**Kick-off: 100 W AC servo motor, 40 mm flange**

Our customer is an automation brand that sells servo amplifiers and has its motors built under contract. Builders of small pick-and-place axes, labelers and dispensers want a slim motor for it. We plan 100,000 a year. It is a middle-priced product: cost counts, but a field failure costs the brand more.

**Ratings**
- 100 W: 0.32 N m at 3,000 rpm continuously, 1.1 N m peak, 6,700 rpm at most, on a 200 V class three-phase amplifier
- Shaft end: 88 N radial and 59 N axial, together, for 20,000 h at 3,000 rpm
- Rotor inertia below 0.08 kg cm²
- Absolute position at 24 bits a turn or better. Turns are counted with the power off, and there is no battery to replace

**Fit**
- Flange 40 × 40 mm, pilot 30 h7 and 2.5 mm high, two M4 screws on a 46 mm circle, tightened from the motor's side
- Plain shaft 8 h6, ending 25 mm from the mounting face
- Room for an optional 10 × 20 mm shaft seal
- No more than 75 mm behind the mounting face, no wider than the flange, and no more than 32 mm from shaft axis to connector top, without the plug
- 0.42 kg at most
- The brand's existing single cable plug: it seals on a 24 × 15.4 mm collar and latches at both ends. It carries three phases, earth, two places kept for a braked version, and four signal pins. This motor has no brake

**Surroundings**
- Air up to 40 °C, coolant splash and dust; IP67 with the plug on, apart from the shaft passage
- Mounted on an aluminium plate of about 250 × 250 × 6 mm
- Insulation to IEC 60034-1, tested at 1,500 V AC for a minute
- The amplifier does overload protection and torque cut-off

## Design

## What the ratings ask inside a 40 mm square

The M4 screw heads need the corners, so the active part must be round and fit between them. A 36 mm stator leaves 2.0 mm of wall at the flats. With a 25 mm bore and a 0.5 mm gap, the rotor is 24 mm across and 25.5 mm long.

- Gap shear at rated torque: 0.32 / (2π × 0.012² × 0.0255) = 14 kPa. At peak it is 48 kPa.
- Front bearing: 88 N acts 30.8 mm ahead of it, and the bearings stand 35.85 mm apart. It carries 88 × 66.65 / 35.85 = 164 N; the rear one carries 76 N.
- Shaft: 88 N × 21.3 mm on the 8 mm section gives 37 MPa of bending. Even doubled for the notch at the collar, that is 74 MPa, against some 250 MPa that C45 stands in rotary bending.
- Inertia: a solid steel cylinder of the rotor's size has ½ × 0.091 kg × (1.2 cm)² = 0.066 kg cm². A much larger diameter would break the limit, so torque comes from length and strong magnets.

## Main choices

| Question | Taken | Rival | Why the rival loses |
|---|---|---|---|
| Winding | Stator of 12 hinged segments, wound open; 73% fill | Closed ring, needle wound, about 45% fill | Copper loss rises from 24 W to 24 × 73/45 = 39 W |
| Magnets | Neodymium | Ferrite | A third of the flux needs three times the current: nine times the copper loss |
| Body | Extruded aluminium frame, two cast ends | One deep cast can | 1.5° of draft over 31.5 mm takes 0.8 mm of the 2.0 mm wall |
| Frame material | Aluminium | Steel | Adds about 60 g: 0.43 kg, over the limit |
| Bearings | 6900, C = 2.7 kN | 6800, about 1.8 kN | (1,800/164)³ million turns is about 7,300 h |
| Turn counting | Magnet and Wiegand pulse coil | Gears | They would turn for 3.6 × 10⁹ shaft turns in 20,000 h, and wear |

## Torque, current and heat

Ten poles face twelve teeth. Each tooth carries 58 turns of 0.29 mm wire, four coils in series a phase. I estimate 1.2 A for 0.32 N m. The back voltage at 6,700 rpm is then 0.32 / 1.2 / √3 × 702 = 108 V, well within a 200 V class supply.

The price of the slim body is 1.2 / 0.066 = 18 A/mm². On the stated plate I expect the winding at 95 °C and the encoder board at 88 °C. At the 4.6 A peak, copper heats by about 31 K/s, so 95 °C becomes the 155 °C limit in 2 s. There is no thermistor; the amplifier's overload relay must trip sooner, which the brand has yet to confirm.

## Keeping 200 V away from the earthed ends

The coils' bare wire ends stand up through a ring-shaped connection board at a radius of 15.25 mm. That leaves 17.3 − 15.41 = 1.89 mm to the rear bracket's bore. Toward the bracket's floor there is 1.15 mm, of which 0.7 mm is epoxy. The test's 2.12 kV peak, taken over the epoxy alone, gives 3.0 kV/mm. Potting also carries heat from the coil ends.

## Shaft and encoder

The rear bearing locates the shaft both ways; the front one slides against a 16 N wave washer. The length tolerances of frame and flange thus end in the washer and stay out of the encoder's optical gap. With full inward thrust the rear bearing sees 0.56 × 76 + 1.7 × 75 = 170 N, which gives 22,000 h. The front one reaches 25,000 h.

A hub on the shaft's tail carries a glass disc and a two-pole magnet. One board faces them, with 1.4 mm between sensor and disc. Two dowels run from the bracket through to the board and place the sensor. A steel cup and the steel bearing retainer shield the pulse coil, so that stray fields are less likely to add turns; the cup stays open above for the leads.

## Closing the body

Both body joints have 0.6 mm O-rings in glands 0.43 mm deep, a squeeze of 28%. A 1 mm cord in a gland 0.78 mm deep would leave only 0.5 mm between gland and screw threads; this one leaves 0.8 mm, or 0.7 mm at its lead-in. The thin cord forgives less error, so both spigots and seats are turned. All body screws stand outside the seals.

## Pieces and processes

At 100,000 a year dies and moulds pay; on the aluminium parts, faces that seal or locate are machined afterwards.

| Piece | Material | Process | What it asks of the shape |
|---|---|---|---|
| Stator frame | Aluminium 6063-T6 | Extruded, sawn, bored, broached, tapped | One section throughout |
| Front flange, rear bracket | Aluminium A380 | Die cast, turned, drilled | Draft; 0.4 mm stock on most turned faces |
| Stator and end sheets | Electrical steel M270-35A | Stamped, slit | 0.4 mm hinge webs |
| Shaft | Steel C45 | Turned, ground | Centres at both ends |
| Rotor core | Sintered steel | Pressed, sintered, bore ground | Constant section |
| Encoder hub | Steel 11SMnPb30 | Turned | Round |
| Retainer, shield | Steel DC01 | Stamped; the shield drawn | Even thickness |
| Earth plate | Brass C260 | Stamped, bent | One strip, 0.3 mm |
| Receptacle shell | Zinc, nickel plated | Die cast | Slides for the seal groove |
| Encoder cover, board support, two inserts | PBT-GF30 V0 | Injection moulded | Draft, thin walls |
| Tooth insulators | PPS-GF40 | Injection moulded | Flat parting on the core |
| Lead grommet | NBR | Moulded | Straight pull |
| Both boards | FR4 | Etched | – |

Bought: wire, slot liners, potting resin, bearings, wave washer, magnets, code disc, sensor chip, pulse coil, contacts, plugs and their sockets, earth terminal, seals, foam pad, dowels and screws.

## Leads and earth

Three phase leads run from a keyed plug behind the bracket, through a slack loop, to the receptacle. The earth lead has its own screw on the bracket. A fin and a screen on the board support separate the phase leads from the 5 V side. The brass plate is riveted to the shell and screwed to a bare step of the bracket, so the metal shell is earthed without relying on plastic for contact pressure.

## Assembly and service

1. Weld the stack, open it, fit insulators and liners, wind, and roll it shut. Solder the board, pot, test at 1,500 V and bond into the frame.
2. Build the bracket with rear bearing and retainer, and press it onto the finished rotor. Guide both into the stator and screw the bracket down.
3. Fit the lead grommet, then the washer and flange.
4. Fit hub and magnet, then centre and bond the disc. Fit support and board; run the motor once to store the encoder's angles.
5. Fit the shield, plug in the bench-wired cover and close it.

Four screws open the encoder end. The potted stator is not repairable.

## Check against the brief

| Target | Verdict |
|---|---|
| 0.32 N m continuous, 1.1 N m peak | To be tested; estimated 1.2 A, and 1.2 N m at 4.6 A |
| 6,700 rpm | Back voltage fits at 108 V of 200 V; the winding's own drop under load has to be added, and running to be tested |
| Shaft loads for 20,000 h | Met by calculation for fatigue: 22,000 h at the worse bearing; the grease's life at the rear bracket's 81 °C is still to be worked out |
| Inertia below 0.08 kg cm² | Met: about 0.064 with hub and shaft ends, as core and magnets weigh less than solid steel |
| 24 bits, turns counted unpowered | 26-bit sensor; accuracy and counting to be tested |
| Flange, pilot, shaft, seal room | Met: 40 × 40 mm; 30 h7, 2.5 mm high; 8 h6, ending at 25 mm; seat 20 mm across. The seal's seat is 3.7 mm deep, so the seal must be a narrow one; a common 5 mm one would stand out, so the brand must be asked |
| M4 screws from the motor's side | Met, but the connector head hangs over the upper one: it takes an angled key from the side |
| 75 mm behind the face | Met: 67.1 mm |
| Flange width | Met: 40 mm |
| 32 mm to connector top | Met: 27.5 mm |
| 0.42 kg | Met: 0.37 kg |
| Existing plug | Collar 24 × 15.4 mm; fit and latching to be tested |
| IP67 | To be tested, in coolant too; the thin body seals are the weak spot, and their squeeze must be calculated at the limits of size |
| 40 °C air | To be tested; the winding depends on the mounting plate |
| 1,500 V AC | To be tested on every stator and motor |
| Middle price | Not costed; needs quotes for 100,000 a year before dies are ordered |

design.py (build123d, millimetres) builds the pieces and their assembly, and ends with product, the parts list, where each made piece names the folder of its shop programs. Its other words: bodies: what moves as one, the first standing still; joins: how the copies of a body hold; joints: a tree, each at 0 in the pose drawn; flexible: thin and springy; cables: drawn only; order: each copy with the way it comes from, and how far; show: about six seconds of the product at work; stands: false if it is held, hung or bolted down; mounted: what a wall, door or bench holds; set: formed after fitting; in_place: wound, tied or threaded where it sits; yearly: how many are made in a year; spec: the ratings, loads, sizes and flows of such a product; drives: what moves each axis; tools: tool points with their payload. Part 1 of 2:

FILE: design.py
"""AC servo motor, 100 W, 40 mm flange, with a batteryless absolute encoder.

Round pieces are built along their own z, with x across the motor and y upward. Names that end in _AT are
distances behind the mounting face.
"""

import math
from functools import cache

from build123d import *


# Body section
SIDE = 40
AXIS_HEIGHT = SIDE / 2
MOUNT_CIRCLE, MOUNT_HOLE, MOUNT_ANGLE = 46, 4.5, 45  # IEC-style 40 mm servo flange, two M4 bolts
RELIEF_R, LOBE_R = 3.9, 0.9  # room for the bolts' heads and key
BODY_SCREW = (17.5, 10.2)
CAST_DRAFT, CORE_DRAFT, MOULD_DRAFT = 1.5, 4, 0.7
STOCK = 0.4  # on cast faces that are turned
LEAD_IN, SMALL_R = 0.3, 0.8
SLIP, PLAY = 0.02, 0.1  # play of a turned spigot, and of a moulded piece on each side
SPIGOT_L, SPIGOT_BORE, ROOM_D = 1.8, 34.6, 34.1  # both brackets: the spigot, its turned bore and the cast room behind
M2, M2_CLOSE, M2_CLEAR, M2_CORE = 2, 2.2, 2.4, 1.6
HEAD_D, HEAD_H = 4, 1.6  # ISO 7045 M2

# Front flange
FLANGE_T, EAR_T, CORNER_R, CAST_EDGE = 5.8, 4.7, 2.2, 0.5
PILOT_D, PILOT_H = 30, 2.5  # 30 h7
FACE_GROOVE_IN, FACE_GROOVE_OUT, FACE_GROOVE_DEPTH = 22.4, 27.4, 1.6
SEAL_SEAT_D, SEAL_SEAT_FLOOR, SHAFT_HOLE = 20, 1.2, 11.2  # takes an optional 10 x 20 oil seal
POCKET_W, POCKET_DEPTH, POCKET_R = 5.5, 2.3, 0.7
HUB_D, HUB_DRAFT = 24.2, 2  # both bearing hubs
FLANGE_WALL, FRONT_BORE_FLOOR, FRONT_ROOM_AT = 3.2, 2, 3.6

# Bearings: bore, outside, width, inner ring's outside, ball
BEARING = (10, 22, 6, 13.8, 3.2)  # 6900 at both ends, C = 2.7 kN: 22,000 h at 3,000 rpm under both shaft loads at once
BALLS, BALL_PLAY, BEARING_SHIELD = 9, 0.03, 0.6
BEARING_GRIP, BEARING_PLAY = 0.006, 0.01  # k5 on the shaft, H7 in the bore
WAVE_IN, WAVE_OUT, WAVE_T, WAVE_FITTED, WAVE_BITE = 17, 21.6, 0.2, 0.8, 0.04
FRONT_BEARING_AT = FRONT_BORE_FLOOR + WAVE_FITTED
FRONT_HUB_END = FRONT_BEARING_AT + BEARING[2]

# Stator frame
FRAME_AT, FRAME_L, FRAME_EDGE = FLANGE_T, 31.5, 0.15
STATOR_D, STOP_D, FRONT_SEAT_L = 36, 35, 2.2
BODY_SEAL_BORE, BODY_CORD, BODY_GLAND, BODY_GLAND_L = 35.5, 0.6, 0.42, 0.9  # O-rings at both joints, stretched onto the spigots
FRAME_THREAD_L, FRAME_HOLE_L = 6, 7
KEY_W, KEY_H = 1.5, 0.25  # keyway that clocks the stator; it stays inside the seal glands

# Stator: 12 hinged segments
TEETH, SHEETS, END_SHEETS, SHEET_T = 12, 71, 3, 0.35
STACK_AT, STACK_L = 9.6, SHEETS * SHEET_T  # stacked under pressure to this length within 0.2, whatever count the strip gives
STACK_END = STACK_AT + STACK_L
BORE_D, AIR_GAP, BOND = 25, 0.5, 0.04
TOOTH_W, SLOT_TOP, SLOT_FLOOR, SLOT_MOUTH, MOUTH_R, SLOT_R = 2.8, 13.15, 15.9, 1.6, 13.05, 0.2
TIP_NOTCHES = ((1.6, 0.1), (0.8, 0.2))  # width and depth of the two steps against cogging
HINGE_SLOT_L, HINGE_SLOT_W, HINGE_WEB = 1.2, 0.4, 0.4  # the web bends over the length of its relief slot
JOINT_GAP, SEAM_ANGLE, SEAM_NOTCH = 0.02, 195, 0.8
HINGE_R = (STATOR_D - BOND - HINGE_SLOT_W) / 2 - HINGE_WEB
BACK_GROOVE = (0.4, 1.2)  # depth and width; the bars of the stacking jig and of the winder hold each segment here
LINER_T, LINER_OVER, WIRE_D, TURNS = 0.1, 1.5, 0.32, 58  # the wire over its enamel
SKIRT_T, SKIRT_L, SKIRT_PLAY, BOBBIN_W, BOBBIN_DRAFT = 0.4, 1, 0.02, 6, 0.55
BOBBIN_IN, BOBBIN_OUT, BOBBIN_H, SADDLE_R, COIL_IN, COIL_END = BORE_D / 2, 17.05, 4.9, 0.5, 13.35, 2.6
SADDLE_H = LINER_OVER + SADDLE_R
WIRE_END_R, WIRE_END_PROUD = 15.25, 0.1  # the coils' tinned wire ends, deep inside the resin and away from the earthed bracket
PEG_R, PEG_ANGLE, PEG_D = 16.5, -5, 0.9  # moulded pegs that place the connection board
RING_BOARD_IN, RING_BOARD_OUT, RING_BOARD_T, WIRE_HOLE, LEAD_HOLE = 25.6, 32.6, 0.8, 0.5, 0.8
RESIN_D, RESIN_COVER = 34.3, 0.8  # its cover over the connection board and the front coil ends
RING_BOARD_AT = STACK_END + BOBBIN_H
HEADER_AT, RESIN_END = RING_BOARD_AT + RING_BOARD_T, RING_BOARD_AT + RING_BOARD_T + RESIN_COVER
HALF_PITCH = 180 / TEETH

# Rotor: 10 poles
POLES = 10
ROTOR_R, ROTOR_AT, ROTOR_L = BORE_D / 2 - AIR_GAP, 9.4, 25.5
MAGNET_W, MAGNET_SEAT, MAGNET_CROWN, RIB_H = 5.8, 9.7, 11, 0.7
CORE_BORE, CORE_GRIP, CORE_LEAD_IN = 12, 0.02, 0.4  # bore and seat both ground

# Rear bracket
BRACKET_AT, BRACKET_L = FRAME_AT + FRAME_L, 7.2
WING_HALF, WING_START, WING_FULL, WING_BLEND = 14, 0.3, 1.6, 1.1
REAR_SEAT, REAR_POCKET_R = 5, 2.3
COVER_SCREW = (17.5, 11.9)
COVER_THREAD_L, COVER_HOLE_L = 4.6, 5.3
BRACKET_FLOOR, REAR_HUB_FACE, SHOULDER_HOLE = 4.1, 0.2, 19.2
BEARING_PROUD = 0.15  # the rear outer ring stands proud of the bracket, so that the retainer clamps it
COVER_SPIGOT_D, COVER_SPIGOT_BORE, COVER_SPIGOT_L = 34.2, 31.8, 2.4
FIXING_R, RETAINER_ANGLES, DOWEL_ANGLES = 13.3, (110, 225, 335), (150, 300)  # one circle for the screws and dowels of retainer and encoder
RETAINER_T, RETAINER_NOTCH_R, RETAINER_NOTCH, RETAINER_SCREW_L, SINK_D, SINK_BELOW = 2, 11.7, (29, 94), 5, 4.48, 0.08
DOWEL_D, DOWEL_L, DOWEL_GRIP, DOWEL_PLAY = 2, 12, 0.008, 0.05  # m6 in a reamed hole
EARTH_R, EARTH_ANGLE, EARTH_TURN, EARTH_SCREW_L = 13.8, 43, 120, 3  # the screw ends inside the bracket's wall
LEAD_R, LEAD_ANGLE, LEAD_PITCH, LEAD_D, LEAD_SLOT_W, LEAD_SLOT_END, GROMMET_GRIP = 13.9, 75, 2, 0.9, 3.4, 3.1, 0.2
COVER_AT = BRACKET_AT + BRACKET_L
REAR_BEARING_END = COVER_AT + BEARING_PROUD
REAR_BEARING_AT = REAR_BEARING_END - BEARING[2]

# Phase connector
HEADER_W, HEADER_PROUD, HEADER_PIN, HEADER_PIN_L, HEADER_KEY = 2, 2.7, 0.5, 3.3, (0.5, 0.4)
PHASE_PLUG_W, PHASE_PLUG_L = 3.4, 7.7

# Shaft
SHAFT_D, SHAFT_L, SHAFT_USABLE, TIP_CHAMFER, CENTRE_HOLE = 8, 25, 21.3, 0.6, 3.6  # 8 h6
COLLAR_AT, COLLAR_FILLET, GRIND = -2.6, 0.7, 0.1
SHOULDER_D, NECK_D, TAIL_D, TAIL_END, TAIL_CENTRE = 13.6, 11.8, 6, 48.2, 3.2
HUB_SCREW, HUB_SCREW_CORE, HUB_SCREW_L, HUB_THREAD_L, HUB_HOLE_L = 2.5, 2.05, 6, 6, 7.5

# Encoder
HUB_NOSE_D, HUB_FLANGE_D, HUB_FLANGE_AT, HUB_BOSS_D, HUB_WEB, HUB_HOLE, HUB_SINK = 12.6, 17, 46.8, 10, 1, 2.9, 5
MAGNET_AT, MAGNET_D, MAGNET_T = 47.7, 18, 1.7
DISC_AT, DISC_D, DISC_BORE, DISC_T, DISC_PLAY = 49.5, 18, 7, 0.7, 0.15  # the play lets its track be centred
HUB_END, HUB_FLOOR_AT = DISC_AT + DISC_T, TAIL_END + LEAD_IN
SUPPORT_AT, BOARD_AT = REAR_BEARING_END + RETAINER_T, 52.5
SUPPORT_D, SUPPORT_H, SUPPORT_WALL, SUPPORT_FLAT, SUPPORT_FLAT_IN, SUPPORT_FOOT, BOSS_D = 31.6, BOARD_AT - SUPPORT_AT, 1.3, 10.9, 9.6, 0.6, 4.2
SCREEN_T, SCREEN_H, SCREEN_END, FIN_X, FIN_T, FIN_H, FIN_TOP = 1, 4, 9.4, -1.6, 1.3, 15.5, 16.5  # walls between the phase leads and the 5 V side
BOARD_D, BOARD_T, BOARD_FLAT, FLAT_CORNER = 31.2, 1, 9.7, 1.5
OPTICS, OPTICS_R = (5, 5, 0.9), 7  # reflective sensor over the disc's track
PULSE_COIL_L, PULSE_COIL_D, PULSE_COIL_CHEEK = 14, 4.4, 2
SOCKET, SOCKET_FRONT, PLUG, PLUG_OUT, SIGNAL_PITCH = (6, 5.35, 2.9), 8.9, (5, 5, 2.1), 1.5, 1  # Molex Pico-Clasp
SHIELD_T, SHIELD_H, SHIELD_R, SHIELD_HOLE, SHIELD_GAP, SHIELD_BAND, SHIELD_OPEN, SHIELD_KEY_H, SHIELD_BURR = 0.8, 16.1, 2.5, 6, 20, 4.2, 7, 2, 0.06
SHIELD_AT, SHIELD_BORE = COVER_AT + COVER_SPIGOT_L + SHIELD_BURR, SUPPORT_D + 2 * PLAY  # its trimmed rim stands on the bracket's bare spigot, which earths it
SHIELD_PAD = (6, 14, 2)

# Encoder cover
COVER_L, COVER_D, COVER_EDGE = 21.5, 37.2, 1.5
COVER_FLANGE, COVER_FLANGE_T, COVER_FLANGE_D, COVER_FLANGE_R = (39.7, 27.9), 2.2, 41, 1.2
COVER_END_T, COVER_CORD, COVER_GLAND, COVER_GLAND_L = 1.6, 1, 0.78, 1.35
BOX_L, BOX_W, BOX_NECK, BOX_TOP, BOX_UNDER, BOX_R, BOX_BEVEL = 22.6, 33.4, 29.2, 19.8, 14.3, 2, (1.2, 2)
NECK_FLARE = (32.8, 11.5, 14.7)  # the neck widens to this, between these heights
BOND_SCREW_L, BOND_SHOULDER, BOND_SQUEEZE = 6, 2.7, 0.04  # shoulder screws in the two upper ears
WINDOW = (18.2, 8.4)
BASE_SEAL, BASE_SEAL_R, BASE_CORD, BASE_GROOVE_W, BASE_GROOVE_DEPTH = (22.2, 12.6), 2.4, 1.5, 2, 1.15
SHELL_SCREW_L, SCREW_POINT, PILOT_HOLE_L = 6, 1.6, 4.8
SEAT_POCKETS = ((14.1, 11.4, 2, 9.6, 4), (10.7, 19.3, 3.4, 2.2, 3.2))  # across, back, width, length, depth

# Receptacle
RECEPTACLE_AT = 54.5
BASE, BASE_T, BASE_R, BASE_OFFSET, BASE_SCREWS = (20, 33), 1.6, 2, 1.1, (16, 29)
WALL, WALL_H, WALL_R = (15.4, 24), 7.4, 4
RING_CORD, RING_Z, RING_GROOVE_W, RING_GROOVE_DEPTH = 1.1, 5.1, 1.3, 0.85
LUG_W, LUG_T, LUG_SHOULDER, LUG_APEX, LUG_R, LUG_BLEND = 7.2, 1.5, 5.9, 8, 2, 0.5
STUD_D, STUD_L, STUD_Z = 3.8, 1, RING_Z + RING_GROOVE_W / 2
PAD_W, PAD_H, PAD_SLOPE = 12.2, 0.6, 35
KEY_WAYS, KEY_DEPTH = ((-0.5, -1.3, 1.3, 1.3), (2.3, -1.3, 1.3, 1.3), (4.9, 4, 1.6, 5)), 2.5  # place and size
POWER, POWER_Y, POWER_H = (9.5, 9.2), 5.1, 7.7
CAVITY, CAVITY_PITCH, CAVITY_FLOOR = (3.4, 1.9), (4.2, 2.7), 3.6
SIGNAL, SIGNAL_Y, TOWER, TOWER_H, TOWER_SLOT = (8.4, 8.4), -5.5, (5.2, 5.8), 7, (1.6, 4.2)
TOWER_KEY, TOWER_KEY_H = (1.8, 2.6), 6.5
INSERT_RIM, INSERT_RIM_T, SIGNAL_BASE_H, RIM_KEY = 11, 1, 2, 3.5
CONTACT_D, CONTACT_BARREL, CONTACT_TIP, LANCE, HEADER_TAIL = 1, 1.5, 6.6, 0.35, 1.6
PIN_D, PIN_GRIP = 0.35, 0.05  # a signal pin, and a power contact's grip in its insert
CRIMP_D, CRIMP_START, CRIMP_END = 1.8, 1, 2.6  # each crimp lies in a well of its own
PLATE_T, PLATE_W, PLATE_STRIP, PLATE_EAR, PLATE_EAR_IN, PLATE_CORNER, PLATE_NOTCH_R = 0.3, 32.6, 2, 5.6, 12.8, 1.5, 0.5
PLATE_LEG_W, PLATE_LEG_END, PLATE_LEG_MID, PLATE_ARCH, PLATE_RELIEF = 29.4, 17.2, 18.3, 16, 1.2
PLATE_TAB, PLATE_TAB_W = 9.2, 31  # each ear runs on to a stud of the shell
PLATE_TAIL, PLATE_EYE, PLATE_EYE_HOLE = ((9.2, 14.6, 11.2), (11.4, 14.4)), 3.9, 2.1  # inner edge: root, knee, knee's height; outer edge: root, knee
PLATE_STEP_R, PLATE_STEP_END, PLATE_STEP_CORNER = 18.1, 9.5, 1.25  # its bed in the bracket
RIVET_AT, RIVET_D, RIVET_HOLE, RIVET_HEAD = (14.1, 7.7), 1.2, 1.3, (1.7, 0.4)  # across and back; head across and high
LUG_RING_T, LUG_REACH, LUG_NECK, EARTH_PIN_L, EARTH_SOCKET_AT, EARTH_SOCKET_L = 0.5, 3.2, 1.6, 6.5, 2.7, 5.8  # earth terminal
LEAD_BEND, SIGNAL_D, SIGNAL_BEND = 2.7, 0.6, 1.8
LOOP_AT, PHASE_RUN, EARTH_RUN, EARTH_LOOP_X, SIGNAL_RUN = 61, 14.4, 13.4, 9, 14.7  # where the leads' slack loops turn, and the heights at which they come back


def polar(radius, angle):
    return (radius * math.cos(math.radians(angle)), radius * math.sin(math.radians(angle)))


def lean(height, angle):
    """How far a face that leans by angle moves over height."""
    return height * math.tan(math.radians(angle))


def mirrored(x, y):
    return [(x, y), (-x, y), (-x, -y), (x, -y)]


FRONT_SCREWS = [(BODY_SCREW[0], BODY_SCREW[1]), (-BODY_SCREW[1], BODY_SCREW[0]), (-BODY_SCREW[0], -BODY_SCREW[1]), (BODY_SCREW[1], -BODY_SCREW[0])]
REAR_SCREWS = mirrored(BODY_SCREW[1], BODY_SCREW[0])
COVER_SCREWS = mirrored(*COVER_SCREW)
MOUNT_HOLES = [polar(MOUNT_CIRCLE / 2, MOUNT_ANGLE + a) for a in (0, 180)]
RETAINER_SCREWS = [polar(FIXING_R, a) for a in RETAINER_ANGLES]
SUPPORT_SCREWS = [polar(FIXING_R, a) for a in (0, 180)]
DOWELS = [polar(FIXING_R, a) for a in DOWEL_ANGLES]
EARTH_SCREW = polar(EARTH_R, EARTH_ANGLE)
EARTH_PIN = tuple(c + d for c, d in zip(EARTH_SCREW, polar(LUG_REACH, EARTH_TURN)))
BOND_SCREWS, PLAIN_COVER_SCREWS = COVER_SCREWS[:2], COVER_SCREWS[2:]
RIVETS = [(side * RIVET_AT[0], RIVET_AT[1]) for side in (1, -1)]
SHELL_SCREWS = [(BASE_OFFSET + x, y) for x, y in mirrored(BASE_SCREWS[0] / 2, BASE_SCREWS[1] / 2)]
TOOTH_ANGLES = [k * 360 / TEETH for k in range(TEETH)]
SLOT_ANGLES = [a + HALF_PITCH for a in TOOTH_ANGLES]
HINGE_ANGLES = [a for a in SLOT_ANGLES if a != SEAM_ANGLE]
PAIR_ANGLES = [a - HALF_PITCH for a in TOOTH_ANGLES[::2]]
POLE_ANGLES = [k * 360 / POLES for k in range(POLES)]
LEAD_CENTRE = polar(LEAD_R, LEAD_ANGLE)
LEADS = [tuple(c + d for c, d in zip(LEAD_CENTRE, polar(k * LEAD_PITCH, LEAD_ANGLE + 90))) for k in (-1, 0, 1)]
CONTACTS = [(sx * CAVITY_PITCH[0] / 2, POWER_Y + k * CAVITY_PITCH[1]) for sx, k in ((1, 1), (1, 0), (1, -1), (-1, 1))]  # U, V, W, earth
SEAT_Z = RECEPTACLE_AT - COVER_AT


def half_section(points):
    """A face to revolve about z, from corners (radius, z) or (radius, z, corner radius)."""
    with BuildSketch(Plane.XZ) as section:
        Polygon(*[p[:2] for p in points], align=None)
        for r, z, size in (p for p in points if len(p) == 3):
            fillet(section.vertices().sort_by_distance((r, z, 0))[0], size)
    return section.sketch


def body_outline(z=0):
    """The square section with a round relief behind each corner of the flange."""
    centre = polar(MOUNT_CIRCLE / 2, MOUNT_ANGLE)[0]
    with BuildSketch(Plane.XY.offset(z)) as outline:
        Rectangle(SIDE, SIDE)
        with Locations(*mirrored(centre, centre)):
            Circle(RELIEF_R, mode=Mode.SUBTRACT)
        with Locations(*mirrored(SIDE / 2, SIDE / 2)):
            Rectangle(SIDE - 2 * centre, SIDE - 2 * centre, mode=Mode.SUBTRACT)
        fillet([v for v in outline.vertices() if max(abs(v.X), abs(v.Y)) > SIDE / 2 - 0.01], LOBE_R)
    return outline.sketch


def drill_point(d, depth, top, way=-1):
    """The half section of a blind hole that ends in the drill's point."""
    return half_section([(0, top), (d / 2, top), (d / 2, top + way * depth), (0, top + way * (depth + lean(d / 2, 20)))])


@cache
def tapped_hole(thread_l, hole_l, d=M2, core=M2_CORE):
    """A blind tapped hole that goes down from z = 0."""
    with BuildPart() as hole:
        revolve(drill_point(core, hole_l, 0))
        Cylinder(d / 2, thread_l, align=(Align.CENTER, Align.CENTER, Align.MAX))
    return hole.part


# Housing

def screw_pocket():
    """The cored pocket of a flange screw, open to the edge."""
    with BuildPart() as pocket:
        with BuildSketch(Plane.XY.offset(-1)):
            with Locations((BODY_SCREW[0] + POCKET_W / 2, BODY_SCREW[1])):
                SlotCenterToCenter(POCKET_W, POCKET_W + 2 * lean(POCKET_DEPTH + 1, CORE_DRAFT))
        extrude(amount=POCKET_DEPTH + 1, taper=CORE_DRAFT)
        fillet(pocket.edges().group_by(Axis.Z)[-1], POCKET_R)
    return pocket.part


@cache
def flange_casting():
    """The front flange as it leaves the die, parted at the floor of the screw pockets."""
    part, back = POCKET_DEPTH, FLANGE_T + STOCK
    pilot, hub, spigot, room = PILOT_D / 2 + STOCK, HUB_D / 2, STATOR_D / 2 + STOCK, ROOM_D / 2
    spigot_end, groove_floor = FLANGE_T + SPIGOT_L, FACE_GROOVE_DEPTH - PILOT_H
    seat, bore, hole = SEAL_SEAT_D / 2 - STOCK / 2, BEARING[1] / 2 - STOCK / 2, SHAFT_HOLE / 2 - STOCK
    seat_floor, bore_floor = SEAL_SEAT_FLOOR - STOCK, FRONT_BORE_FLOOR + STOCK
    with BuildPart() as casting:
        with BuildSketch(Plane.XY.offset(part)) as plate:
            RectangleRounded(SIDE, SIDE, CORNER_R)
        extrude(plate.sketch, -part - STOCK, taper=CAST_DRAFT)
        extrude(plate.sketch, EAR_T - part, taper=CAST_DRAFT)
        fillet(casting.edges().group_by(Axis.Z)[0], CAST_EDGE + 1.5 * STOCK)
        fillet(casting.edges().group_by(Axis.Z)[-1], CAST_EDGE)
        extrude(body_outline(part), back - part, taper=CAST_DRAFT)
        # Pilot in front; spigot and bearing hub behind
        revolve(half_section([(0, 0), (pilot + 1, 0), (pilot + 1, -STOCK), (pilot + lean(PILOT_H, CORE_DRAFT), -STOCK, 0.6), (pilot, -PILOT_H), (0, -PILOT_H)]))
        revolve(half_section([(0, FLANGE_T), (spigot + 0.55, FLANGE_T), (spigot + 0.55, back), (spigot + lean(SPIGOT_L, CORE_DRAFT), back, 0.4), (spigot, spigot_end), (0, spigot_end)]))
        revolve(half_section([(0, spigot_end), (hub + lean(FRONT_HUB_END - spigot_end, HUB_DRAFT), spigot_end), (hub, FRONT_HUB_END), (0, FRONT_HUB_END)]))
        revolve(half_section([(hub, FRONT_HUB_END), (hub + lean(FRONT_HUB_END - FLANGE_WALL, HUB_DRAFT), FLANGE_WALL, SMALL_R),
                              (room - lean(spigot_end - FLANGE_WALL, CORE_DRAFT), FLANGE_WALL, SMALL_R), (room, spigot_end), (room, FRONT_HUB_END)]), mode=Mode.SUBTRACT)
        # Groove between pilot and seal boss
        slope = lean(FACE_GROOVE_DEPTH, 2 * CORE_DRAFT)
        revolve(half_section([(FACE_GROOVE_IN / 2, -PILOT_H), (FACE_GROOVE_IN / 2 + slope, groove_floor, 0.6),
                              (FACE_GROOVE_OUT / 2 - slope, groove_floor, 0.6), (FACE_GROOVE_OUT / 2, -PILOT_H)]), mode=Mode.SUBTRACT)
        # Cored seal seat, shaft hole and bearing bore
        revolve(half_section([(0, -PILOT_H), (seat, -PILOT_H), (seat - lean(PILOT_H + seat_floor, CORE_DRAFT), seat_floor, SMALL_R),
                              (hole + lean(part - seat_floor, CORE_DRAFT), seat_floor), (hole, part), (hole + STOCK, bore_floor),
                              (bore - lean(FRONT_HUB_END - bore_floor, CORE_DRAFT), bore_floor, SMALL_R), (bore, FRONT_HUB_END), (0, FRONT_HUB_END)]), mode=Mode.SUBTRACT)
        # Screw pockets, open to the edge
        with PolarLocations(0, 4):
            add(screw_pocket(), mode=Mode.SUBTRACT)
        with BuildSketch(Plane.XY.offset(part)) as holes:
            with Locations(*MOUNT_HOLES):
                Circle(MOUNT_HOLE / 2)
        extrude(holes.sketch, -part - 1, taper=-CAST_DRAFT * 2, mode=Mode.SUBTRACT)
        extrude(holes.sketch, EAR_T - part, taper=-CAST_DRAFT * 2, mode=Mode.SUBTRACT)
    return casting.part


def spigot_bore(mouth, end):
    """What is turned out of a spigot, to clear the stator's resin."""
    return half_section([(SLOT_FLOOR, mouth), (SPIGOT_BORE / 2, mouth), (SPIGOT_BORE / 2, end), (SLOT_FLOOR, end)])


def make_front_flange():
    pilot, spigot, bore, seat = (PILOT_D - SLIP / 2) / 2, (STATOR_D - SLIP) / 2, (BEARING[1] + BEARING_PLAY) / 2, SEAL_SEAT_D / 2
    spigot_end = FLANGE_T + SPIGOT_L
    with BuildPart() as flange:
        add(flange_casting())
        # Mounting face and pilot
        revolve(half_section([(SIDE, 0), (pilot, 0), (pilot, LEAD_IN - PILOT_H), (pilot - LEAD_IN, -PILOT_H), (SIDE, -PILOT_H)]), mode=Mode.SUBTRACT)
        # Joint face and spigot
        revolve(half_section([(SIDE, FLANGE_T), (spigot, FLANGE_T), (spigot, spigot_end - LEAD_IN), (spigot - LEAD_IN / 4, spigot_end), (SIDE, spigot_end)]), mode=Mode.SUBTRACT)
        revolve(spigot_bore(spigot_end, FRONT_ROOM_AT), mode=Mode.SUBTRACT)
        # Seal seat, shaft hole and bearing bore
        revolve(half_section([(0, -PILOT_H), (seat + LEAD_IN, -PILOT_H), (seat, LEAD_IN - PILOT_H), (seat, SEAL_SEAT_FLOOR), (SHAFT_HOLE / 2, SEAL_SEAT_FLOOR),
                              (SHAFT_HOLE / 2, FRONT_BORE_FLOOR), (bore, FRONT_BORE_FLOOR), (bore, FRONT_HUB_END - LEAD_IN), (bore + LEAD_IN, FRONT_HUB_END),
                              (0, FRONT_HUB_END)]), mode=Mode.SUBTRACT)
        with Locations(*FRONT_SCREWS):
            Hole(M2_CLEAR / 2)
    return flange.part


def gland_profile(radius, face, way):
    """The mouth of a spigot's seat (radius, z), from the joint face inward: lead-in, seal gland, lead-in."""
    gland, floor = radius + BODY_GLAND, face + way * BODY_GLAND_L
    return [(radius + BODY_CORD, face), (gland, face + way * LEAD_IN), (gland, floor), (radius + LEAD_IN / 2, floor), (radius, floor + way * LEAD_IN / 2)]


def make_stator_frame():
    bore, stop, step = STATOR_D / 2, STOP_D / 2, STACK_AT - FRAME_AT
    with BuildPart() as frame:
        extrude(body_outline(), FRAME_L)
        chamfer(frame.edges().group_by(Axis.Z)[0] + frame.edges().group_by(Axis.Z)[-1], FRAME_EDGE)
        # Both spigot seats with their seal glands, and the rib that stops the stack
        revolve(half_section([(0, 0), *gland_profile(bore, 0, 1), (bore, FRONT_SEAT_L), (stop, FRONT_SEAT_L), (stop, step), (bore, step),
                              *gland_profile(bore, FRAME_L, -1)[::-1], (0, FRAME_L)]), mode=Mode.SUBTRACT)
        Box(bore + KEY_H, KEY_W, FRAME_L, align=(Align.MIN, Align.CENTER, Align.MIN), mode=Mode.SUBTRACT)
        with Locations(*[Location((x, y, 0), (180, 0, 0)) for x, y in FRONT_SCREWS], *[(x, y, FRAME_L) for x, y in REAR_SCREWS]):
            add(tapped_hole(FRAME_THREAD_L, FRAME_HOLE_L), mode=Mode.SUBTRACT)
    return frame.part


@cache
def bracket_casting():
    """The rear bracket as it leaves the die, parted where its side wings are fullest."""
    part, back, ring_end = WING_FULL, BRACKET_L + STOCK, BRACKET_L + COVER_SPIGOT_L
    spigot, room, hub = STATOR_D / 2 + STOCK, ROOM_D / 2, HUB_D / 2
    ring, ring_bore = COVER_SPIGOT_D / 2 + STOCK, COVER_SPIGOT_BORE / 2 - STOCK / 2
    bore, hole = BEARING[1] / 2 - STOCK / 2, SHOULDER_HOLE / 2 - STOCK
    bore_floor, centre = REAR_BEARING_AT - BRACKET_AT + STOCK, polar(MOUNT_CIRCLE / 2, MOUNT_ANGLE)[0]
    with BuildPart() as casting:
        # Side wings for the cover's screws, blended into the reliefs
        with BuildSketch(Plane.XY.offset(part)) as wings:
            RectangleRounded(SIDE, 2 * WING_HALF, LOBE_R)
        extrude(wings.sketch, back - part, taper=CAST_DRAFT)
        extrude(wings.sketch, WING_START - part, taper=CAST_DRAFT)
        with BuildSketch(Plane.YZ) as blend:
            foot, top = centre - RELIEF_R - LEAD_IN, WING_HALF + PLAY
            Polygon((-foot, WING_START), (foot, WING_START), (top, 2 * WING_START), (top, back), (-top, back), (-top, 2 * WING_START), align=None)
            fillet(blend.vertices().group_by(Axis.Y)[1], WING_BLEND)
        extrude(amount=SIDE, both=True, mode=Mode.INTERSECT)
        extrude(body_outline(part), -part - STOCK, taper=CAST_DRAFT)
        extrude(body_outline(part), back - part, taper=CAST_DRAFT)
        # Seats of the four body screws
        with BuildSketch(Plane.XY.offset(REAR_SEAT)):
            for x, y in REAR_SCREWS:
                with Locations((x + math.copysign(REAR_POCKET_R, x), y + math.copysign(REAR_POCKET_R, y))):
                    RectangleRounded(4 * REAR_POCKET_R, 4 * REAR_POCKET_R, REAR_POCKET_R)
        extrude(amount=back - REAR_SEAT, taper=-CORE_DRAFT, mode=Mode.SUBTRACT)
        # Spigots for the frame and for the cover
        revolve(half_section([(0, 0), (spigot + lean(SPIGOT_L, CORE_DRAFT), 0), (spigot, -SPIGOT_L), (0, -SPIGOT_L)]))
        slope = lean(COVER_SPIGOT_L, CORE_DRAFT)
        revolve(half_section([(ring_bore - 1, BRACKET_L), (ring + slope, BRACKET_L), (ring, ring_end), (ring_bore, ring_end), (ring_bore - slope, back, 0.6), (ring_bore - 1, back)]))
        # Room for the coil ends round the bearing hub
        revolve(half_section([(0, -SPIGOT_L), (room, -SPIGOT_L), (room - lean(SPIGOT_L + BRACKET_FLOOR, CORE_DRAFT / 2), BRACKET_FLOOR, SMALL_R),
                              (hub + lean(BRACKET_FLOOR - REAR_HUB_FACE, HUB_DRAFT), BRACKET_FLOOR, SMALL_R), (hub, REAR_HUB_FACE), (0, REAR_HUB_FACE)]), mode=Mode.SUBTRACT)
        # Bearing bore, cored from the encoder's side
        revolve(half_section([(0, REAR_HUB_FACE), (hole + STOCK / 2, REAR_HUB_FACE), (hole, part), (hole + STOCK / 2, bore_floor),
                              (bore - lean(back - bore_floor, CORE_DRAFT), bore_floor, 0.6), (bore, back), (0, back)]), mode=Mode.SUBTRACT)
    return casting.part


def lead_slot(z, width):
    """The outline round the three phase pins."""
    with BuildSketch(Plane.XY.offset(z)) as slot:
        with Locations(LEAD_CENTRE):
            SlotCenterToCenter(2 * LEAD_PITCH, width, rotation=LEAD_ANGLE + 90)
    return slot.sketch


def make_rear_bracket():
    spigot, bore, hole = (STATOR_D - SLIP) / 2, (BEARING[1] + BEARING_PLAY) / 2, SHOULDER_HOLE / 2
    ring, ring_bore, ring_end = COVER_SPIGOT_D / 2, COVER_SPIGOT_BORE / 2, BRACKET_L + COVER_SPIGOT_L
    shoulder = REAR_BEARING_AT - BRACKET_AT
    with BuildPart() as bracket:
        add(bracket_casting())
        # Joint faces and both spigots
        revolve(half_section([(SIDE, 0), (spigot, 0), (spigot, LEAD_IN - SPIGOT_L), (spigot - LEAD_IN / 4, -SPIGOT_L), (SIDE, -SPIGOT_L)]), mode=Mode.SUBTRACT)
        revolve(half_section([(SIDE, BRACKET_L), (ring, BRACKET_L), (ring, ring_end - LEAD_IN), (ring - LEAD_IN, ring_end), (SIDE, ring_end)]), mode=Mode.SUBTRACT)
        revolve(spigot_bore(-SPIGOT_L, BRACKET_FLOOR), mode=Mode.SUBTRACT)
        # Bearing bore with its shoulder, and the retainer's seat
        revolve(half_section([(0, 0), (hole, 0), (hole, shoulder), (bore, shoulder), (bore, BRACKET_L - LEAD_IN), (bore + LEAD_IN, BRACKET_L), (ring_bore, BRACKET_L),
                              (ring_bore, ring_end - LEAD_IN), (ring_bore + LEAD_IN, ring_end), (0, ring_end)]), mode=Mode.SUBTRACT)
        with Locations(*REAR_SCREWS):
            Hole(M2_CLEAR / 2)
        with Locations(*RETAINER_SCREWS, *SUPPORT_SCREWS, EARTH_SCREW):
            Hole(M2 / 2)
        with Locations(*DOWELS):
            Hole(DOWEL_D / 2)
        with Locations(*[(x, y, BRACKET_L) for x, y in COVER_SCREWS]):
            add(tapped_hole(COVER_THREAD_L, COVER_HOLE_L), mode=Mode.SUBTRACT)
        extrude(lead_slot(BRACKET_L, LEAD_SLOT_W), LEAD_SLOT_END - BRACKET_L, mode=Mode.SUBTRACT)
        # Bare step onto which the earth plate is screwed
        with BuildSketch(Plane.XY.offset(BRACKET_L)) as step:
            with Locations((0, PLATE_STEP_END)):
                Rectangle(2 * SIDE, SIDE, align=(Align.CENTER, Align.MIN))
            Circle(PLATE_STEP_R, mode=Mode.SUBTRACT)
            fillet(step.vertices().sort_by_distance((0, 0, 0))[:2], PLATE_STEP_CORNER)
        extrude(amount=-PLATE_T, mode=Mode.SUBTRACT)
    return bracket.part


def retainer_outline():
    """A ring that the cover spigot's bore centres and the two dowels clock; its wide notch passes the phase plug and the earth terminal."""
    rim, (start, end) = COVER_SPIGOT_BORE / 2 - PLAY, RETAINER_NOTCH
    with BuildSketch() as notch:
        Polygon((0, 0), polar(SIDE, start), polar(SIDE, end), align=None)
        Circle(RETAINER_NOTCH_R, mode=Mode.SUBTRACT)
    with BuildSketch() as outline:
        Circle(rim)
        add(notch.sketch, mode=Mode.SUBTRACT)
        fillet(outline.vertices(), RETAINER_T / 2)
        Circle(SHOULDER_HOLE / 2, mode=Mode.SUBTRACT)
    return outline.sketch


def make_bearing_retainer():
    # Soft steel, so that it also closes the encoder's shield toward the rotor
    with BuildPart() as retainer:
        extrude(retainer_outline(), RETAINER_T)
        with Locations(Plane.XY.offset(RETAINER_T)):
            with Locations(*RETAINER_SCREWS):
                CounterSinkHole(M2_CLOSE / 2, SINK_D / 2 + SINK_BELOW, counter_sink_angle=90)
            with Locations(*SUPPORT_SCREWS):
                Hole(M2_CLEAR / 2)
            with Locations(*DOWELS):
                Hole((DOWEL_D + PLAY) / 2)
    return retainer.part


def make_lead_grommet():
    # Pushed over the phase header once the bracket is on, it keeps dust from the encoder; the plug holds it in
    with BuildPart() as grommet:
        extrude(lead_slot(0, LEAD_SLOT_W + GROMMET_GRIP), RESIN_END - COVER_AT)
        chamfer(grommet.edges().group_by(Axis.Z)[0], LEAD_IN)
        extrude(lead_slot(0, HEADER_W), RESIN_END - COVER_AT, mode=Mode.SUBTRACT)
    return grommet.part


def phase_header(grow=0):
    """The header, with z = 0 on the bracket's rear face; a groove in its side keys the plug."""
    with BuildPart() as header:
        extrude(lead_slot(HEADER_PROUD, HEADER_W + grow), HEADER_AT - COVER_AT - HEADER_PROUD)
        chamfer(header.edges().group_by(Axis.Z)[-1], LEAD_IN)
        with Locations(Pos(*LEAD_CENTRE) * Rot(0, 0, LEAD_ANGLE) * Pos(HEADER_W / 2, LEAD_PITCH / 2)):
            Box(2 * HEADER_KEY[1], HEADER_KEY[0], HEADER_PROUD, align=(Align.CENTER, Align.CENTER, Align.MIN), mode=Mode.SUBTRACT)
        with BuildSketch(Plane.XY.offset(HEADER_PROUD + HEADER_PIN_L)):
            with Locations(*LEADS):
                Circle(HEADER_PIN / 2)
        extrude(amount=RING_BOARD_AT - COVER_AT - HEADER_PROUD - HEADER_PIN_L)
    return header.part


def make_phase_header():
    return phase_header()


def make_phase_plug():
    # Drawn in one with its three crimped sockets
    header = phase_header(-SLIP)
    with BuildPart() as plug:
        extrude(lead_slot(0, PHASE_PLUG_W), PHASE_PLUG_L)
        add(header, mode=Mode.SUBTRACT)
    return plug.part


# Stator

def beside_tooth(radius, aside):
    """A point of the slot beside the tooth on x: along the slot's middle, and from it toward the tooth."""
    (a, b), (c, d) = polar(radius, HALF_PITCH), polar(aside, HALF_PITCH - 90)
    return (a + c, b + d)


def slot_corners(flank=TOOTH_W / 2):
    """Half a slot beside the tooth on x, from the middle of its mouth round to the yoke's joint."""
    tip = [(SLOT_TOP, TOOTH_W / 2)] * (flank < TOOTH_W / 2)
    return [beside_tooth(MOUTH_R, 0), beside_tooth(MOUTH_R, SLOT_MOUTH / 2), *tip, (SLOT_TOP, flank), (SLOT_FLOOR, flank), (SLOT_FLOOR, lean(SLOT_FLOOR, HALF_PITCH))]


@cache
def half_slot(flank=TOOTH_W / 2):
    with BuildSketch() as half:
        Polygon(*slot_corners(flank), align=None)
        fillet(half.vertices().group_by(Axis.Y)[0], SLOT_R)
    return half.sketch


@cache
def coil_room():
    """What one side of a coil fills inside its liner: 6.4 mm2."""
    with BuildSketch() as room:
        add(half_slot())
        offset(amount=-LINER_T, kind=Kind.INTERSECTION)
    return room.sketch


def both_halves(half):
    """A slot lying along x, from the half beside a tooth."""
    with BuildSketch() as slot:
        add(half.rotate(Axis.Z, -HALF_PITCH))
        mirror(about=Plane.XZ)
    return slot.sketch


def sheet_rim():
    """A groove behind each tooth but one, which has the key."""
    rim = (STATOR_D - BOND) / 2
    with BuildSketch() as outline:
        Circle(rim)
        with Locations(*[Rot(0, 0, a) * Pos(rim, 0) for a in TOOTH_ANGLES[1:]]):
            Rectangle(2 * BACK_GROOVE[0], BACK_GROOVE[1], mode=Mode.SUBTRACT)
        Rectangle(STATOR_D / 2 + KEY_H - PLAY, KEY_W - PLAY, align=(Align.MIN, Align.CENTER))
    return outline.sketch


def sheet_bore():
    with BuildSketch() as outline:
        Circle(BORE_D / 2)
        with PolarLocations(BORE_D / 2, TEETH):
            for width, depth in TIP_NOTCHES:
                Rectangle(2 * depth, width)
    return outline.sketch


def sheet_slot(flank):
    """One slot with its mouth, lying along x."""
    slot = both_halves(half_slot(flank))
    with BuildSketch() as outline:
        add(slot)
        with Locations((MOUTH_R, 0)):
            Rectangle(2, SLOT_MOUTH)
    return outline.sketch


def hinged_sheet(flank):
    """Twelve segments, slit apart but for a thin web at the rim, and right through at the seam. The stack is opened flat at these hinges, wound and rolled shut."""
    rim, bore, slot = sheet_rim(), sheet_bore(), sheet_slot(flank)
    with BuildPart() as sheet:
        with BuildSketch():
            add(rim)
            add(bore, mode=Mode.SUBTRACT)
            with PolarLocations(0, TEETH, HALF_PITCH):
                add(slot, mode=Mode.SUBTRACT)
                Rectangle(HINGE_R, JOINT_GAP, align=(Align.MIN, Align.CENTER), mode=Mode.SUBTRACT)
            with Locations(*[Rot(0, 0, a) * Pos(HINGE_R, 0) for a in HINGE_ANGLES]):
                SlotOverall(HINGE_SLOT_L, HINGE_SLOT_W, rotation=90, mode=Mode.SUBTRACT)
            with Locations(polar(STATOR_D / 2, SEAM_ANGLE)):
                Circle(SEAM_NOTCH / 2, mode=Mode.SUBTRACT)
            Rectangle(STATOR_D, JOINT_GAP, rotation=SEAM_ANGLE, align=(Align.MIN, Align.CENTER), mode=Mode.SUBTRACT)
        extrude(amount=SHEET_T)
    return sheet.part


def make_stator_sheet():
    return hinged_sheet(TOOTH_W / 2)


def make_end_sheet():
    # Its teeth are narrower by the insulators' skirts
    return hinged_sheet(TOOTH_W / 2 - SKIRT_T)


@cache
def make_slot_liner():
    # It runs on past both ends of the stack, over the insulators; after winding its two flaps are folded in between the coils. Drawn as one solid
    slot, rooms = both_halves(half_slot()), both_halves(coil_room())
    with BuildPart() as liner:
        with BuildSketch(Plane.XY.offset(-LINER_OVER)):
            add(slot)
            add(rooms, mode=Mode.SUBTRACT)
        extrude(amount=STACK_L + 2 * LINER_OVER)
    return liner.part


@cache
def winding_window():
    """A tooth with the half slots beside it, seen along the shaft."""
    middle, mouth, tip, _, joint = slot_corners()
    with BuildSketch() as window:
        Polygon(*[(x, -y) for x, y in (tip, mouth, middle, joint)], joint, middle, mouth, tip, align=None)
    return window.sketch


def tooth_insulator(draft):
    recess = half_slot(TOOTH_W / 2 - SKIRT_T + SKIRT_PLAY)
    with BuildPart() as insulator:
        # Outer wall, flush with the slots' floor
        with BuildSketch():
            with Locations((SLOT_FLOOR, 0)):
                Rectangle(BOBBIN_OUT, BOBBIN_W, align=(Align.MIN, Align.CENTER))
            Circle(BOBBIN_OUT, mode=Mode.INTERSECT)
        extrude(amount=BOBBIN_H, taper=draft)
        # Inner wall, between the liners
        with BuildSketch():
            Rectangle(COIL_IN, TOOTH_W, align=(Align.MIN, Align.CENTER))
            Circle(BOBBIN_IN, mode=Mode.SUBTRACT)
        extrude(amount=BOBBIN_H, taper=draft)
        # Saddle over the tooth's end, flush with its flanks
        with BuildSketch(Plane.YZ.offset(SLOT_TOP)) as saddle:
            Rectangle(TOOTH_W, SADDLE_H, align=(Align.CENTER, Align.MIN))
            fillet(saddle.vertices().group_by(Axis.Y)[-1], SADDLE_R)
        extrude(amount=SLOT_FLOOR - SLOT_TOP + PLAY)
        # Two skirts that slip into the end sheets' recesses and place it; the coil holds it on
        with BuildSketch():
            add(recess)
            Rectangle(STATOR_D, TOOTH_W, mode=Mode.INTERSECT)
            mirror(about=Plane.XZ)
        extrude(amount=SKIRT_L, dir=(0, 0, -1))
        # Peg for a notch in the connection board's rim
        with BuildSketch(Plane.XY.offset(BOBBIN_H)):
            with Locations(polar(PEG_R, PEG_ANGLE)):
                Circle(PEG_D / 2)
        extrude(amount=RING_BOARD_T)
        chamfer(insulator.edges().group_by(Axis.Z)[-1], LEAD_IN)
    return insulator.part


def make_tooth_insulator():
    return tooth_insulator(BOBBIN_DRAFT)


@cache
def coil_body():
    """A coil with the tooth that it surrounds."""
    room, length = coil_room(), STACK_L + 2 * SADDLE_H + 2 * COIL_END
    with BuildPart() as body:
        with BuildSketch(Plane.YZ):
            RectangleRounded(2 * lean(SLOT_FLOOR, HALF_PITCH), length, COIL_END + SADDLE_R)
        extrude(amount=BOBBIN_OUT)
        with BuildSketch():
            add(room)
            mirror(about=Plane.XZ)
            with Locations((COIL_IN, 0)):
                Rectangle(SLOT_FLOOR - LINER_T - COIL_IN, TOOTH_W + 2 * SLOT_R, align=(Align.MIN, Align.CENTER))
        extrude(amount=length, both=True, mode=Mode.INTERSECT)
    return body.part


def coil_pair(wound):
    """Two neighbouring coils with the wire between them, each with its tinned end standing up through the connection board; unless wound, without their holes."""
    body, root, tip = coil_body(), SADDLE_H + COIL_END / 2, BOBBIN_H + RING_BOARD_T + WIRE_END_PROUD
    with BuildPart() as coil:
        add(body)
        if wound:
            with BuildSketch(Plane.YZ):
                RectangleRounded(TOOTH_W + 2 * LINER_T, STACK_L + 2 * SADDLE_H, SADDLE_R)
            extrude(amount=BOBBIN_OUT, mode=Mode.SUBTRACT)
        with Locations((WIRE_END_R, 0, STACK_L / 2 + root)):
            Cylinder(WIRE_D / 2, tip - root, align=(Align.CENTER, Align.CENTER, Align.MIN))
    with BuildPart() as pair:
        with PolarLocations(0, 2, -HALF_PITCH, 4 * HALF_PITCH):
            add(coil.part)
        with Locations((SLOT_FLOOR - WIRE_D, 0, -STACK_L / 2 - SADDLE_H)):
            Cylinder(WIRE_D / 2, 2 * WIRE_D, rotation=(90, 0, 0))
    return pair.part


def make_coil_pair():
    # Two teeth of the opened core are wound in one go, the second the other way round, in eight nested layers that fill 73% of the room; drawn as one solid
    return coil_pair(True)

def ring_board_outline(z=0):
    """A ring with a notch for each insulator's peg."""
    with BuildSketch(Plane.XY.offset(z)) as outline:
        Circle(RING_BOARD_OUT / 2)
        Circle(RING_BOARD_IN / 2, mode=Mode.SUBTRACT)
        with PolarLocations(PEG_R, TEETH, PEG_ANGLE):
            Circle(PEG_D / 2 + PLAY, mode=Mode.SUBTRACT)
    return outline.sketch


def make_connection_board():
    outline = ring_board_outline()
    with BuildPart() as board:
        with BuildSketch():
            add(outline)
            with PolarLocations(WIRE_END_R, TEETH):
                Circle(WIRE_HOLE / 2, mode=Mode.SUBTRACT)
            with Locations(*LEADS):
                Circle(LEAD_HOLE / 2, mode=Mode.SUBTRACT)
        extrude(amount=RING_BOARD_T)
    return board.part


def make_stator_resin():
    # Poured in a mould that sets its length; it seals the slots, and insulates coil ends, solder joints and board from both brackets
    board_z, window = STACK_L + BOBBIN_H, winding_window()
    insulator, pair = tooth_insulator(0), coil_pair(False)  # without the insulators' draft
    with BuildPart() as resin:
        with Locations((0, 0, -BOBBIN_H - RESIN_COVER)):
            add(ring(2 * BOBBIN_IN, RESIN_D, BOBBIN_H + RESIN_COVER))
        with BuildSketch():
            with PolarLocations(0, TEETH, HALF_PITCH):
                Rectangle(MOUTH_R, SLOT_MOUTH, align=(Align.MIN, Align.CENTER))
            Circle(BOBBIN_IN, mode=Mode.SUBTRACT)
        extrude(amount=STACK_L)
        with Locations((0, 0, STACK_L)):
            add(ring(2 * BOBBIN_IN, RESIN_D, BOBBIN_H + RING_BOARD_T + RESIN_COVER))
        # Lead-in for the rear bearing's hub, which also clears the fillet at its root
        chamfer(resin.edges().group_by(Axis.Z)[-1].sort_by(SortBy.RADIUS)[0], LEAD_IN)
        extrude(ring_board_outline(board_z), RING_BOARD_T, mode=Mode.SUBTRACT)
        extrude(lead_slot(HEADER_AT - STACK_AT, HEADER_W), RESIN_COVER, mode=Mode.SUBTRACT)
        with BuildSketch(Plane.XY.offset(-SADDLE_H)):
            with PolarLocations(0, TEETH):
                add(window)
        extrude(amount=STACK_L + 2 * SADDLE_H, mode=Mode.SUBTRACT)
        with Locations((0, 0, STACK_L), Rot(180, 0, 0)):
            with PolarLocations(0, TEETH):
                add(insulator, mode=Mode.SUBTRACT)
        with Locations((0, 0, STACK_L / 2)):
            with PolarLocations(0, len(PAIR_ANGLES), PAIR_ANGLES[0]):
                add(pair, mode=Mode.SUBTRACT)
    return resin.part


# Rotor

def shaft_profile(stock=0):
    """The shaft's outline (radius, z) from tip to tail; stock stands on the seats that are ground."""
    tip, journal, seat, tail = (d / 2 + stock for d in (SHAFT_D, BEARING[0] + BEARING_GRIP, CORE_BORE + CORE_GRIP, TAIL_D - SLIP))
    root, journal_end = SHAFT_D / 2 + GRIND, REAR_BEARING_END - LEAD_IN
    return [(SHAFT_D / 2 - TIP_CHAMFER, -SHAFT_L), (tip, TIP_CHAMFER + stock - SHAFT_L), (tip, SHAFT_USABLE - SHAFT_L), (root, SHAFT_USABLE - SHAFT_L + GRIND), (root, COLLAR_AT, COLLAR_FILLET),
            (journal - stock - LEAD_IN / 2, COLLAR_AT), (journal, COLLAR_AT + LEAD_IN + 2 * stock),
            (journal, FRONT_HUB_END), (SHOULDER_D / 2, FRONT_HUB_END), (SHOULDER_D / 2, ROTOR_AT), (seat, ROTOR_AT), (seat, ROTOR_AT + ROTOR_L), (NECK_D / 2, ROTOR_AT + ROTOR_L + 1),
            (NECK_D / 2, REAR_BEARING_AT), (journal, REAR_BEARING_AT), (journal, journal_end - LEAD_IN - stock), (journal - stock - LEAD_IN, journal_end), (tail, journal_end),
            (tail, TAIL_END - LEAD_IN - stock), (tail - stock - LEAD_IN, TAIL_END)]


def make_shaft():
    with BuildPart() as shaft:
        revolve(half_section([(0, lean(CENTRE_HOLE / 2, 60) - SHAFT_L), (CENTRE_HOLE / 2, -SHAFT_L), *shaft_profile(),
                              (TAIL_CENTRE / 2, TAIL_END), (0, TAIL_END - lean(TAIL_CENTRE / 2, 60))]))
        with Locations((0, 0, TAIL_END)):
            add(tapped_hole(HUB_THREAD_L, HUB_HOLE_L, HUB_SCREW, HUB_SCREW_CORE), mode=Mode.SUBTRACT)
    return shaft.part


def rotor_outline():
    """Ten flats, with a low rib between each two magnets."""
    with BuildSketch() as outline:
        Circle(MAGNET_SEAT + RIB_H)
        with PolarLocations(MAGNET_SEAT, POLES):
            Rectangle(2, MAGNET_W + 2 * BOND, align=(Align.MIN, Align.CENTER), mode=Mode.SUBTRACT)
    return outline.sketch


def make_rotor_core():
    with BuildPart() as core:
        extrude(rotor_outline(), ROTOR_L)
        bore = CORE_BORE / 2
        revolve(half_section([(0, 0), (bore + CORE_LEAD_IN, 0), (bore, CORE_LEAD_IN), (bore, ROTOR_L), (0, ROTOR_L)]), mode=Mode.SUBTRACT)
    return core.part


def make_rotor_magnet():
    with BuildPart() as magnet:
        with BuildSketch():
            with Locations((ROTOR_R - MAGNET_SEAT - MAGNET_CROWN, 0)):
                Circle(MAGNET_CROWN)
            Rectangle(MAGNET_W, MAGNET_W, align=(Align.MIN, Align.CENTER), mode=Mode.INTERSECT)
        extrude(amount=ROTOR_L)
    return magnet.part


def ring(inside, outside, height, edge=0):
    with BuildPart() as made:
        with BuildSketch():
            Circle(outside / 2)
            Circle(inside / 2, mode=Mode.SUBTRACT)
        extrude(amount=height)
        if edge:
            chamfer([e for e in made.edges().filter_by(GeomType.CIRCLE) if abs(2 * e.radius - edge) < 0.01], LEAD_IN)
    return made.part


def make_inner_ring():
    bore, outside, width, shoulder, ball = BEARING
    with BuildPart() as inner:
        add(ring(bore, shoulder, width, edge=bore))
        with Locations((0, 0, width / 2)):
            Torus((bore + outside) / 4, ball / 2 + BALL_PLAY, mode=Mode.SUBTRACT)
    return inner.part


def make_outer_ring():
    # Drawn in one with its two shields and its balls
    bore, outside, width, shoulder, ball = BEARING
    land = (bore + outside - shoulder) / 2
    with BuildPart() as outer:
        add(ring(shoulder + 0.5, outside, width, edge=outside))
        revolve(half_section([(0, BEARING_SHIELD), (land, BEARING_SHIELD), (land, width - BEARING_SHIELD), (0, width - BEARING_SHIELD)]), mode=Mode.SUBTRACT)
        with Locations((0, 0, width / 2)):
            with PolarLocations((bore + outside) / 4, BALLS):
                Sphere(ball / 2)
    return outer.part


def make_wave_washer():
    # Squeezed from 1.4 to 0.8, it preloads both bearings with 16 N; its three waves are drawn straight across
    swing, quarter = (WAVE_FITTED - WAVE_T) / 2 + WAVE_BITE, (WAVE_IN + WAVE_OUT) / 8
    crests = [(k * quarter, swing * (-1) ** k + WAVE_FITTED / 2) for k in range(-3, 4)]
    with BuildPart() as washer:
        with BuildSketch(Plane.XZ):
            with BuildLine():
                upper, lower = (Spline(*[(x, z + side * WAVE_T / 2) for x, z in crests], tangents=((1, 0), (1, 0))) for side in (1, -1))
                Line(upper @ 0, lower @ 0)
                Line(upper @ 1, lower @ 1)
            make_face()
        extrude(amount=WAVE_OUT, both=True)
        revolve(half_section([(WAVE_IN / 2, -1), (WAVE_OUT / 2, -1), (WAVE_OUT / 2, 2), (WAVE_IN / 2, 2)]), mode=Mode.INTERSECT)
    return washer.part


# Encoder

def hub_disc_side():
    """The hub's outline (radius, z) from its end to the magnet's seat: the disc's pilot and turned seat, then the magnet's."""
    face, seat, end = (at - REAR_BEARING_END for at in (MAGNET_AT, DISC_AT, HUB_END))
    pilot, boss = DISC_BORE / 2 - DISC_PLAY, (HUB_BOSS_D - BOND) / 2
    return [(pilot - LEAD_IN, end), (pilot, end - LEAD_IN), (pilot, seat), (boss, seat), (boss, face)]


def make_encoder_hub():
    # Its nose clamps the rear bearing's inner ring
    back, face, end, floor = (at - REAR_BEARING_END for at in (HUB_FLANGE_AT, MAGNET_AT, HUB_END, HUB_FLOOR_AT))
    bore, nose, hole, sink = TAIL_D / 2, HUB_NOSE_D / 2, HUB_HOLE / 2, HUB_SINK / 2
    with BuildPart() as hub:
        revolve(half_section([(bore + LEAD_IN, 0), (nose - LEAD_IN, 0), (nose, LEAD_IN), (nose, back), (HUB_FLANGE_D / 2, back), (HUB_FLANGE_D / 2, face), *hub_disc_side()[::-1],
                              (sink, end), (sink, floor + HUB_WEB), (hole, floor + HUB_WEB), (hole, floor), (bore, floor), (bore, LEAD_IN)]))
    return hub.part


def make_encoder_magnet():
    # One half of its face is north and the other south; the hub's steel flange closes the flux behind it
    with BuildPart() as magnet:
        add(ring(HUB_BOSS_D, MAGNET_D, MAGNET_T, edge=HUB_BOSS_D))
    return magnet.part


def make_encoder_disc():
    return ring(DISC_BORE, DISC_D, DISC_T)


def flatted_circle(d, flat, z=0):
    with BuildSketch(Plane.XY.offset(z)) as outline:
        Circle(d / 2)
        with Locations((0, flat)):
            Rectangle(d, d, align=(Align.CENTER, Align.MIN), mode=Mode.SUBTRACT)
        fillet(outline.vertices().group_by(Axis.Y)[-1], FLAT_CORNER)
    return outline.sketch


def make_board_support():
    # It stands on the bearing retainer, so that the optical gap is set from the bearing
    with BuildPart() as support:
        extrude(flatted_circle(SUPPORT_D, SUPPORT_FLAT), SUPPORT_FOOT)
        extrude(flatted_circle(SUPPORT_D, SUPPORT_FLAT, SUPPORT_FOOT), SUPPORT_H - SUPPORT_FOOT, taper=MOULD_DRAFT)
        # Key that stands in the shield's lower cut-out
        with BuildSketch(Plane.XY.offset(SUPPORT_FOOT)):
            Circle(SHIELD_BORE / 2 + SHIELD_T)
            Rectangle(SHIELD_GAP - 4 * PLAY, SIDE, align=(Align.CENTER, Align.MAX), mode=Mode.INTERSECT)
        extrude(amount=SHIELD_KEY_H)
        extrude(flatted_circle(SUPPORT_D - 2 * SUPPORT_WALL, SUPPORT_FLAT_IN), SUPPORT_H, taper=MOULD_DRAFT, mode=Mode.SUBTRACT)
        # Screen along the board's edge, and a fin between the phase leads and the signal leads
        top = SUPPORT_FLAT - PLAY
        with BuildSketch(Plane.XY.offset(SUPPORT_H)):
            with Locations((FIN_X, top)):
                Rectangle(SCREEN_END - FIN_X, SCREEN_T, align=(Align.MIN, Align.MAX))
        extrude(amount=SCREEN_H, taper=MOULD_DRAFT)
        with BuildSketch(Plane.XY.offset(SUPPORT_FOOT)):
            with Locations((FIN_X, FIN_TOP)):
                Rectangle(FIN_T, FIN_TOP - top + SCREEN_T, align=(Align.CENTER, Align.MAX))
        extrude(amount=FIN_H, taper=MOULD_DRAFT)
        # Bosses for the screws and the dowels
        with BuildSketch(Plane.XY.offset(SUPPORT_H)):
            with Locations(*SUPPORT_SCREWS, *DOWELS):
                Circle(BOSS_D / 2)
        extrude(amount=-SUPPORT_H, taper=MOULD_DRAFT)
        with BuildSketch(Plane.XY.offset(SUPPORT_H)):
            with Locations(*SUPPORT_SCREWS, *DOWELS):
                Circle(M2_CLOSE / 2)
        extrude(amount=-SUPPORT_H, taper=-MOULD_DRAFT, mode=Mode.SUBTRACT)
        # Room for the earth screw's head
        with Locations(EARTH_SCREW):
            Cylinder(HEAD_D / 2 + LEAD_IN, SUPPORT_FOOT, align=(Align.CENTER, Align.CENTER, Align.MIN), mode=Mode.SUBTRACT)
    return support.part


def make_encoder_board():
    # The dowels run from the bracket right through it, and so place the optical sensor
    with BuildPart() as board:
        extrude(flatted_circle(BOARD_D, BOARD_FLAT), BOARD_T)
        with Locations(*SUPPORT_SCREWS):
            Hole(M2_CLOSE / 2)
        with Locations(*DOWELS):
            Hole((DOWEL_D + DOWEL_PLAY) / 2)
    return board.part


def make_optical_sensor():
    with BuildPart() as sensor:
        Box(*OPTICS, align=(Align.CENTER, Align.CENTER, Align.MAX))
    return sensor.part


def make_pulse_coil():
    with BuildPart() as coil:
        with Locations((0, 0, PULSE_COIL_D / 2 + 0.3)):
            Cylinder(PULSE_COIL_D / 2, PULSE_COIL_L - PULSE_COIL_CHEEK, rotation=(0, 90, 0))
        with GridLocations(PULSE_COIL_L - PULSE_COIL_CHEEK, 0, 2, 1):
            Box(PULSE_COIL_CHEEK, PULSE_COIL_D + 0.4, PULSE_COIL_D + 0.5, align=(Align.CENTER, Align.CENTER, Align.MIN))
    return coil.part


def plug_body(play=0):
    """The plug, with the two ribs that key it; y = 0 is the socket's mouth."""
    with BuildPart() as plug:
        with Locations((0, PLUG_OUT, SOCKET[2] / 2)):
            Box(PLUG[0] + play, PLUG[1], PLUG[2] - 0.4 + play, align=(Align.CENTER, Align.MAX, Align.CENTER))
            with GridLocations(PLUG[0] - 0.6, 0, 2, 1):
                Box(0.6 + play, PLUG[1], PLUG[2] / 2 + play, align=(Align.CENTER, Align.MAX, Align.MIN))
    return plug.part


def make_encoder_socket():
    with BuildPart() as socket:
        Box(*SOCKET, align=(Align.CENTER, Align.MAX, Align.MIN))
        add(plug_body(-SLIP), mode=Mode.SUBTRACT)
    return socket.part


def make_encoder_plug():
    return plug_body()


def shield_cup():
    """The drawn cup, before its sides are trimmed away."""
    inside, outside = SHIELD_BORE / 2, SHIELD_BORE / 2 + SHIELD_T
    with BuildPart() as cup:
        revolve(half_section([(inside, 0), (outside, 0), (outside, SHIELD_H, SHIELD_R + SHIELD_T), (0, SHIELD_H), (0, SHIELD_H - SHIELD_T), (inside, SHIELD_H - SHIELD_T, SHIELD_R)]))
    return cup.part
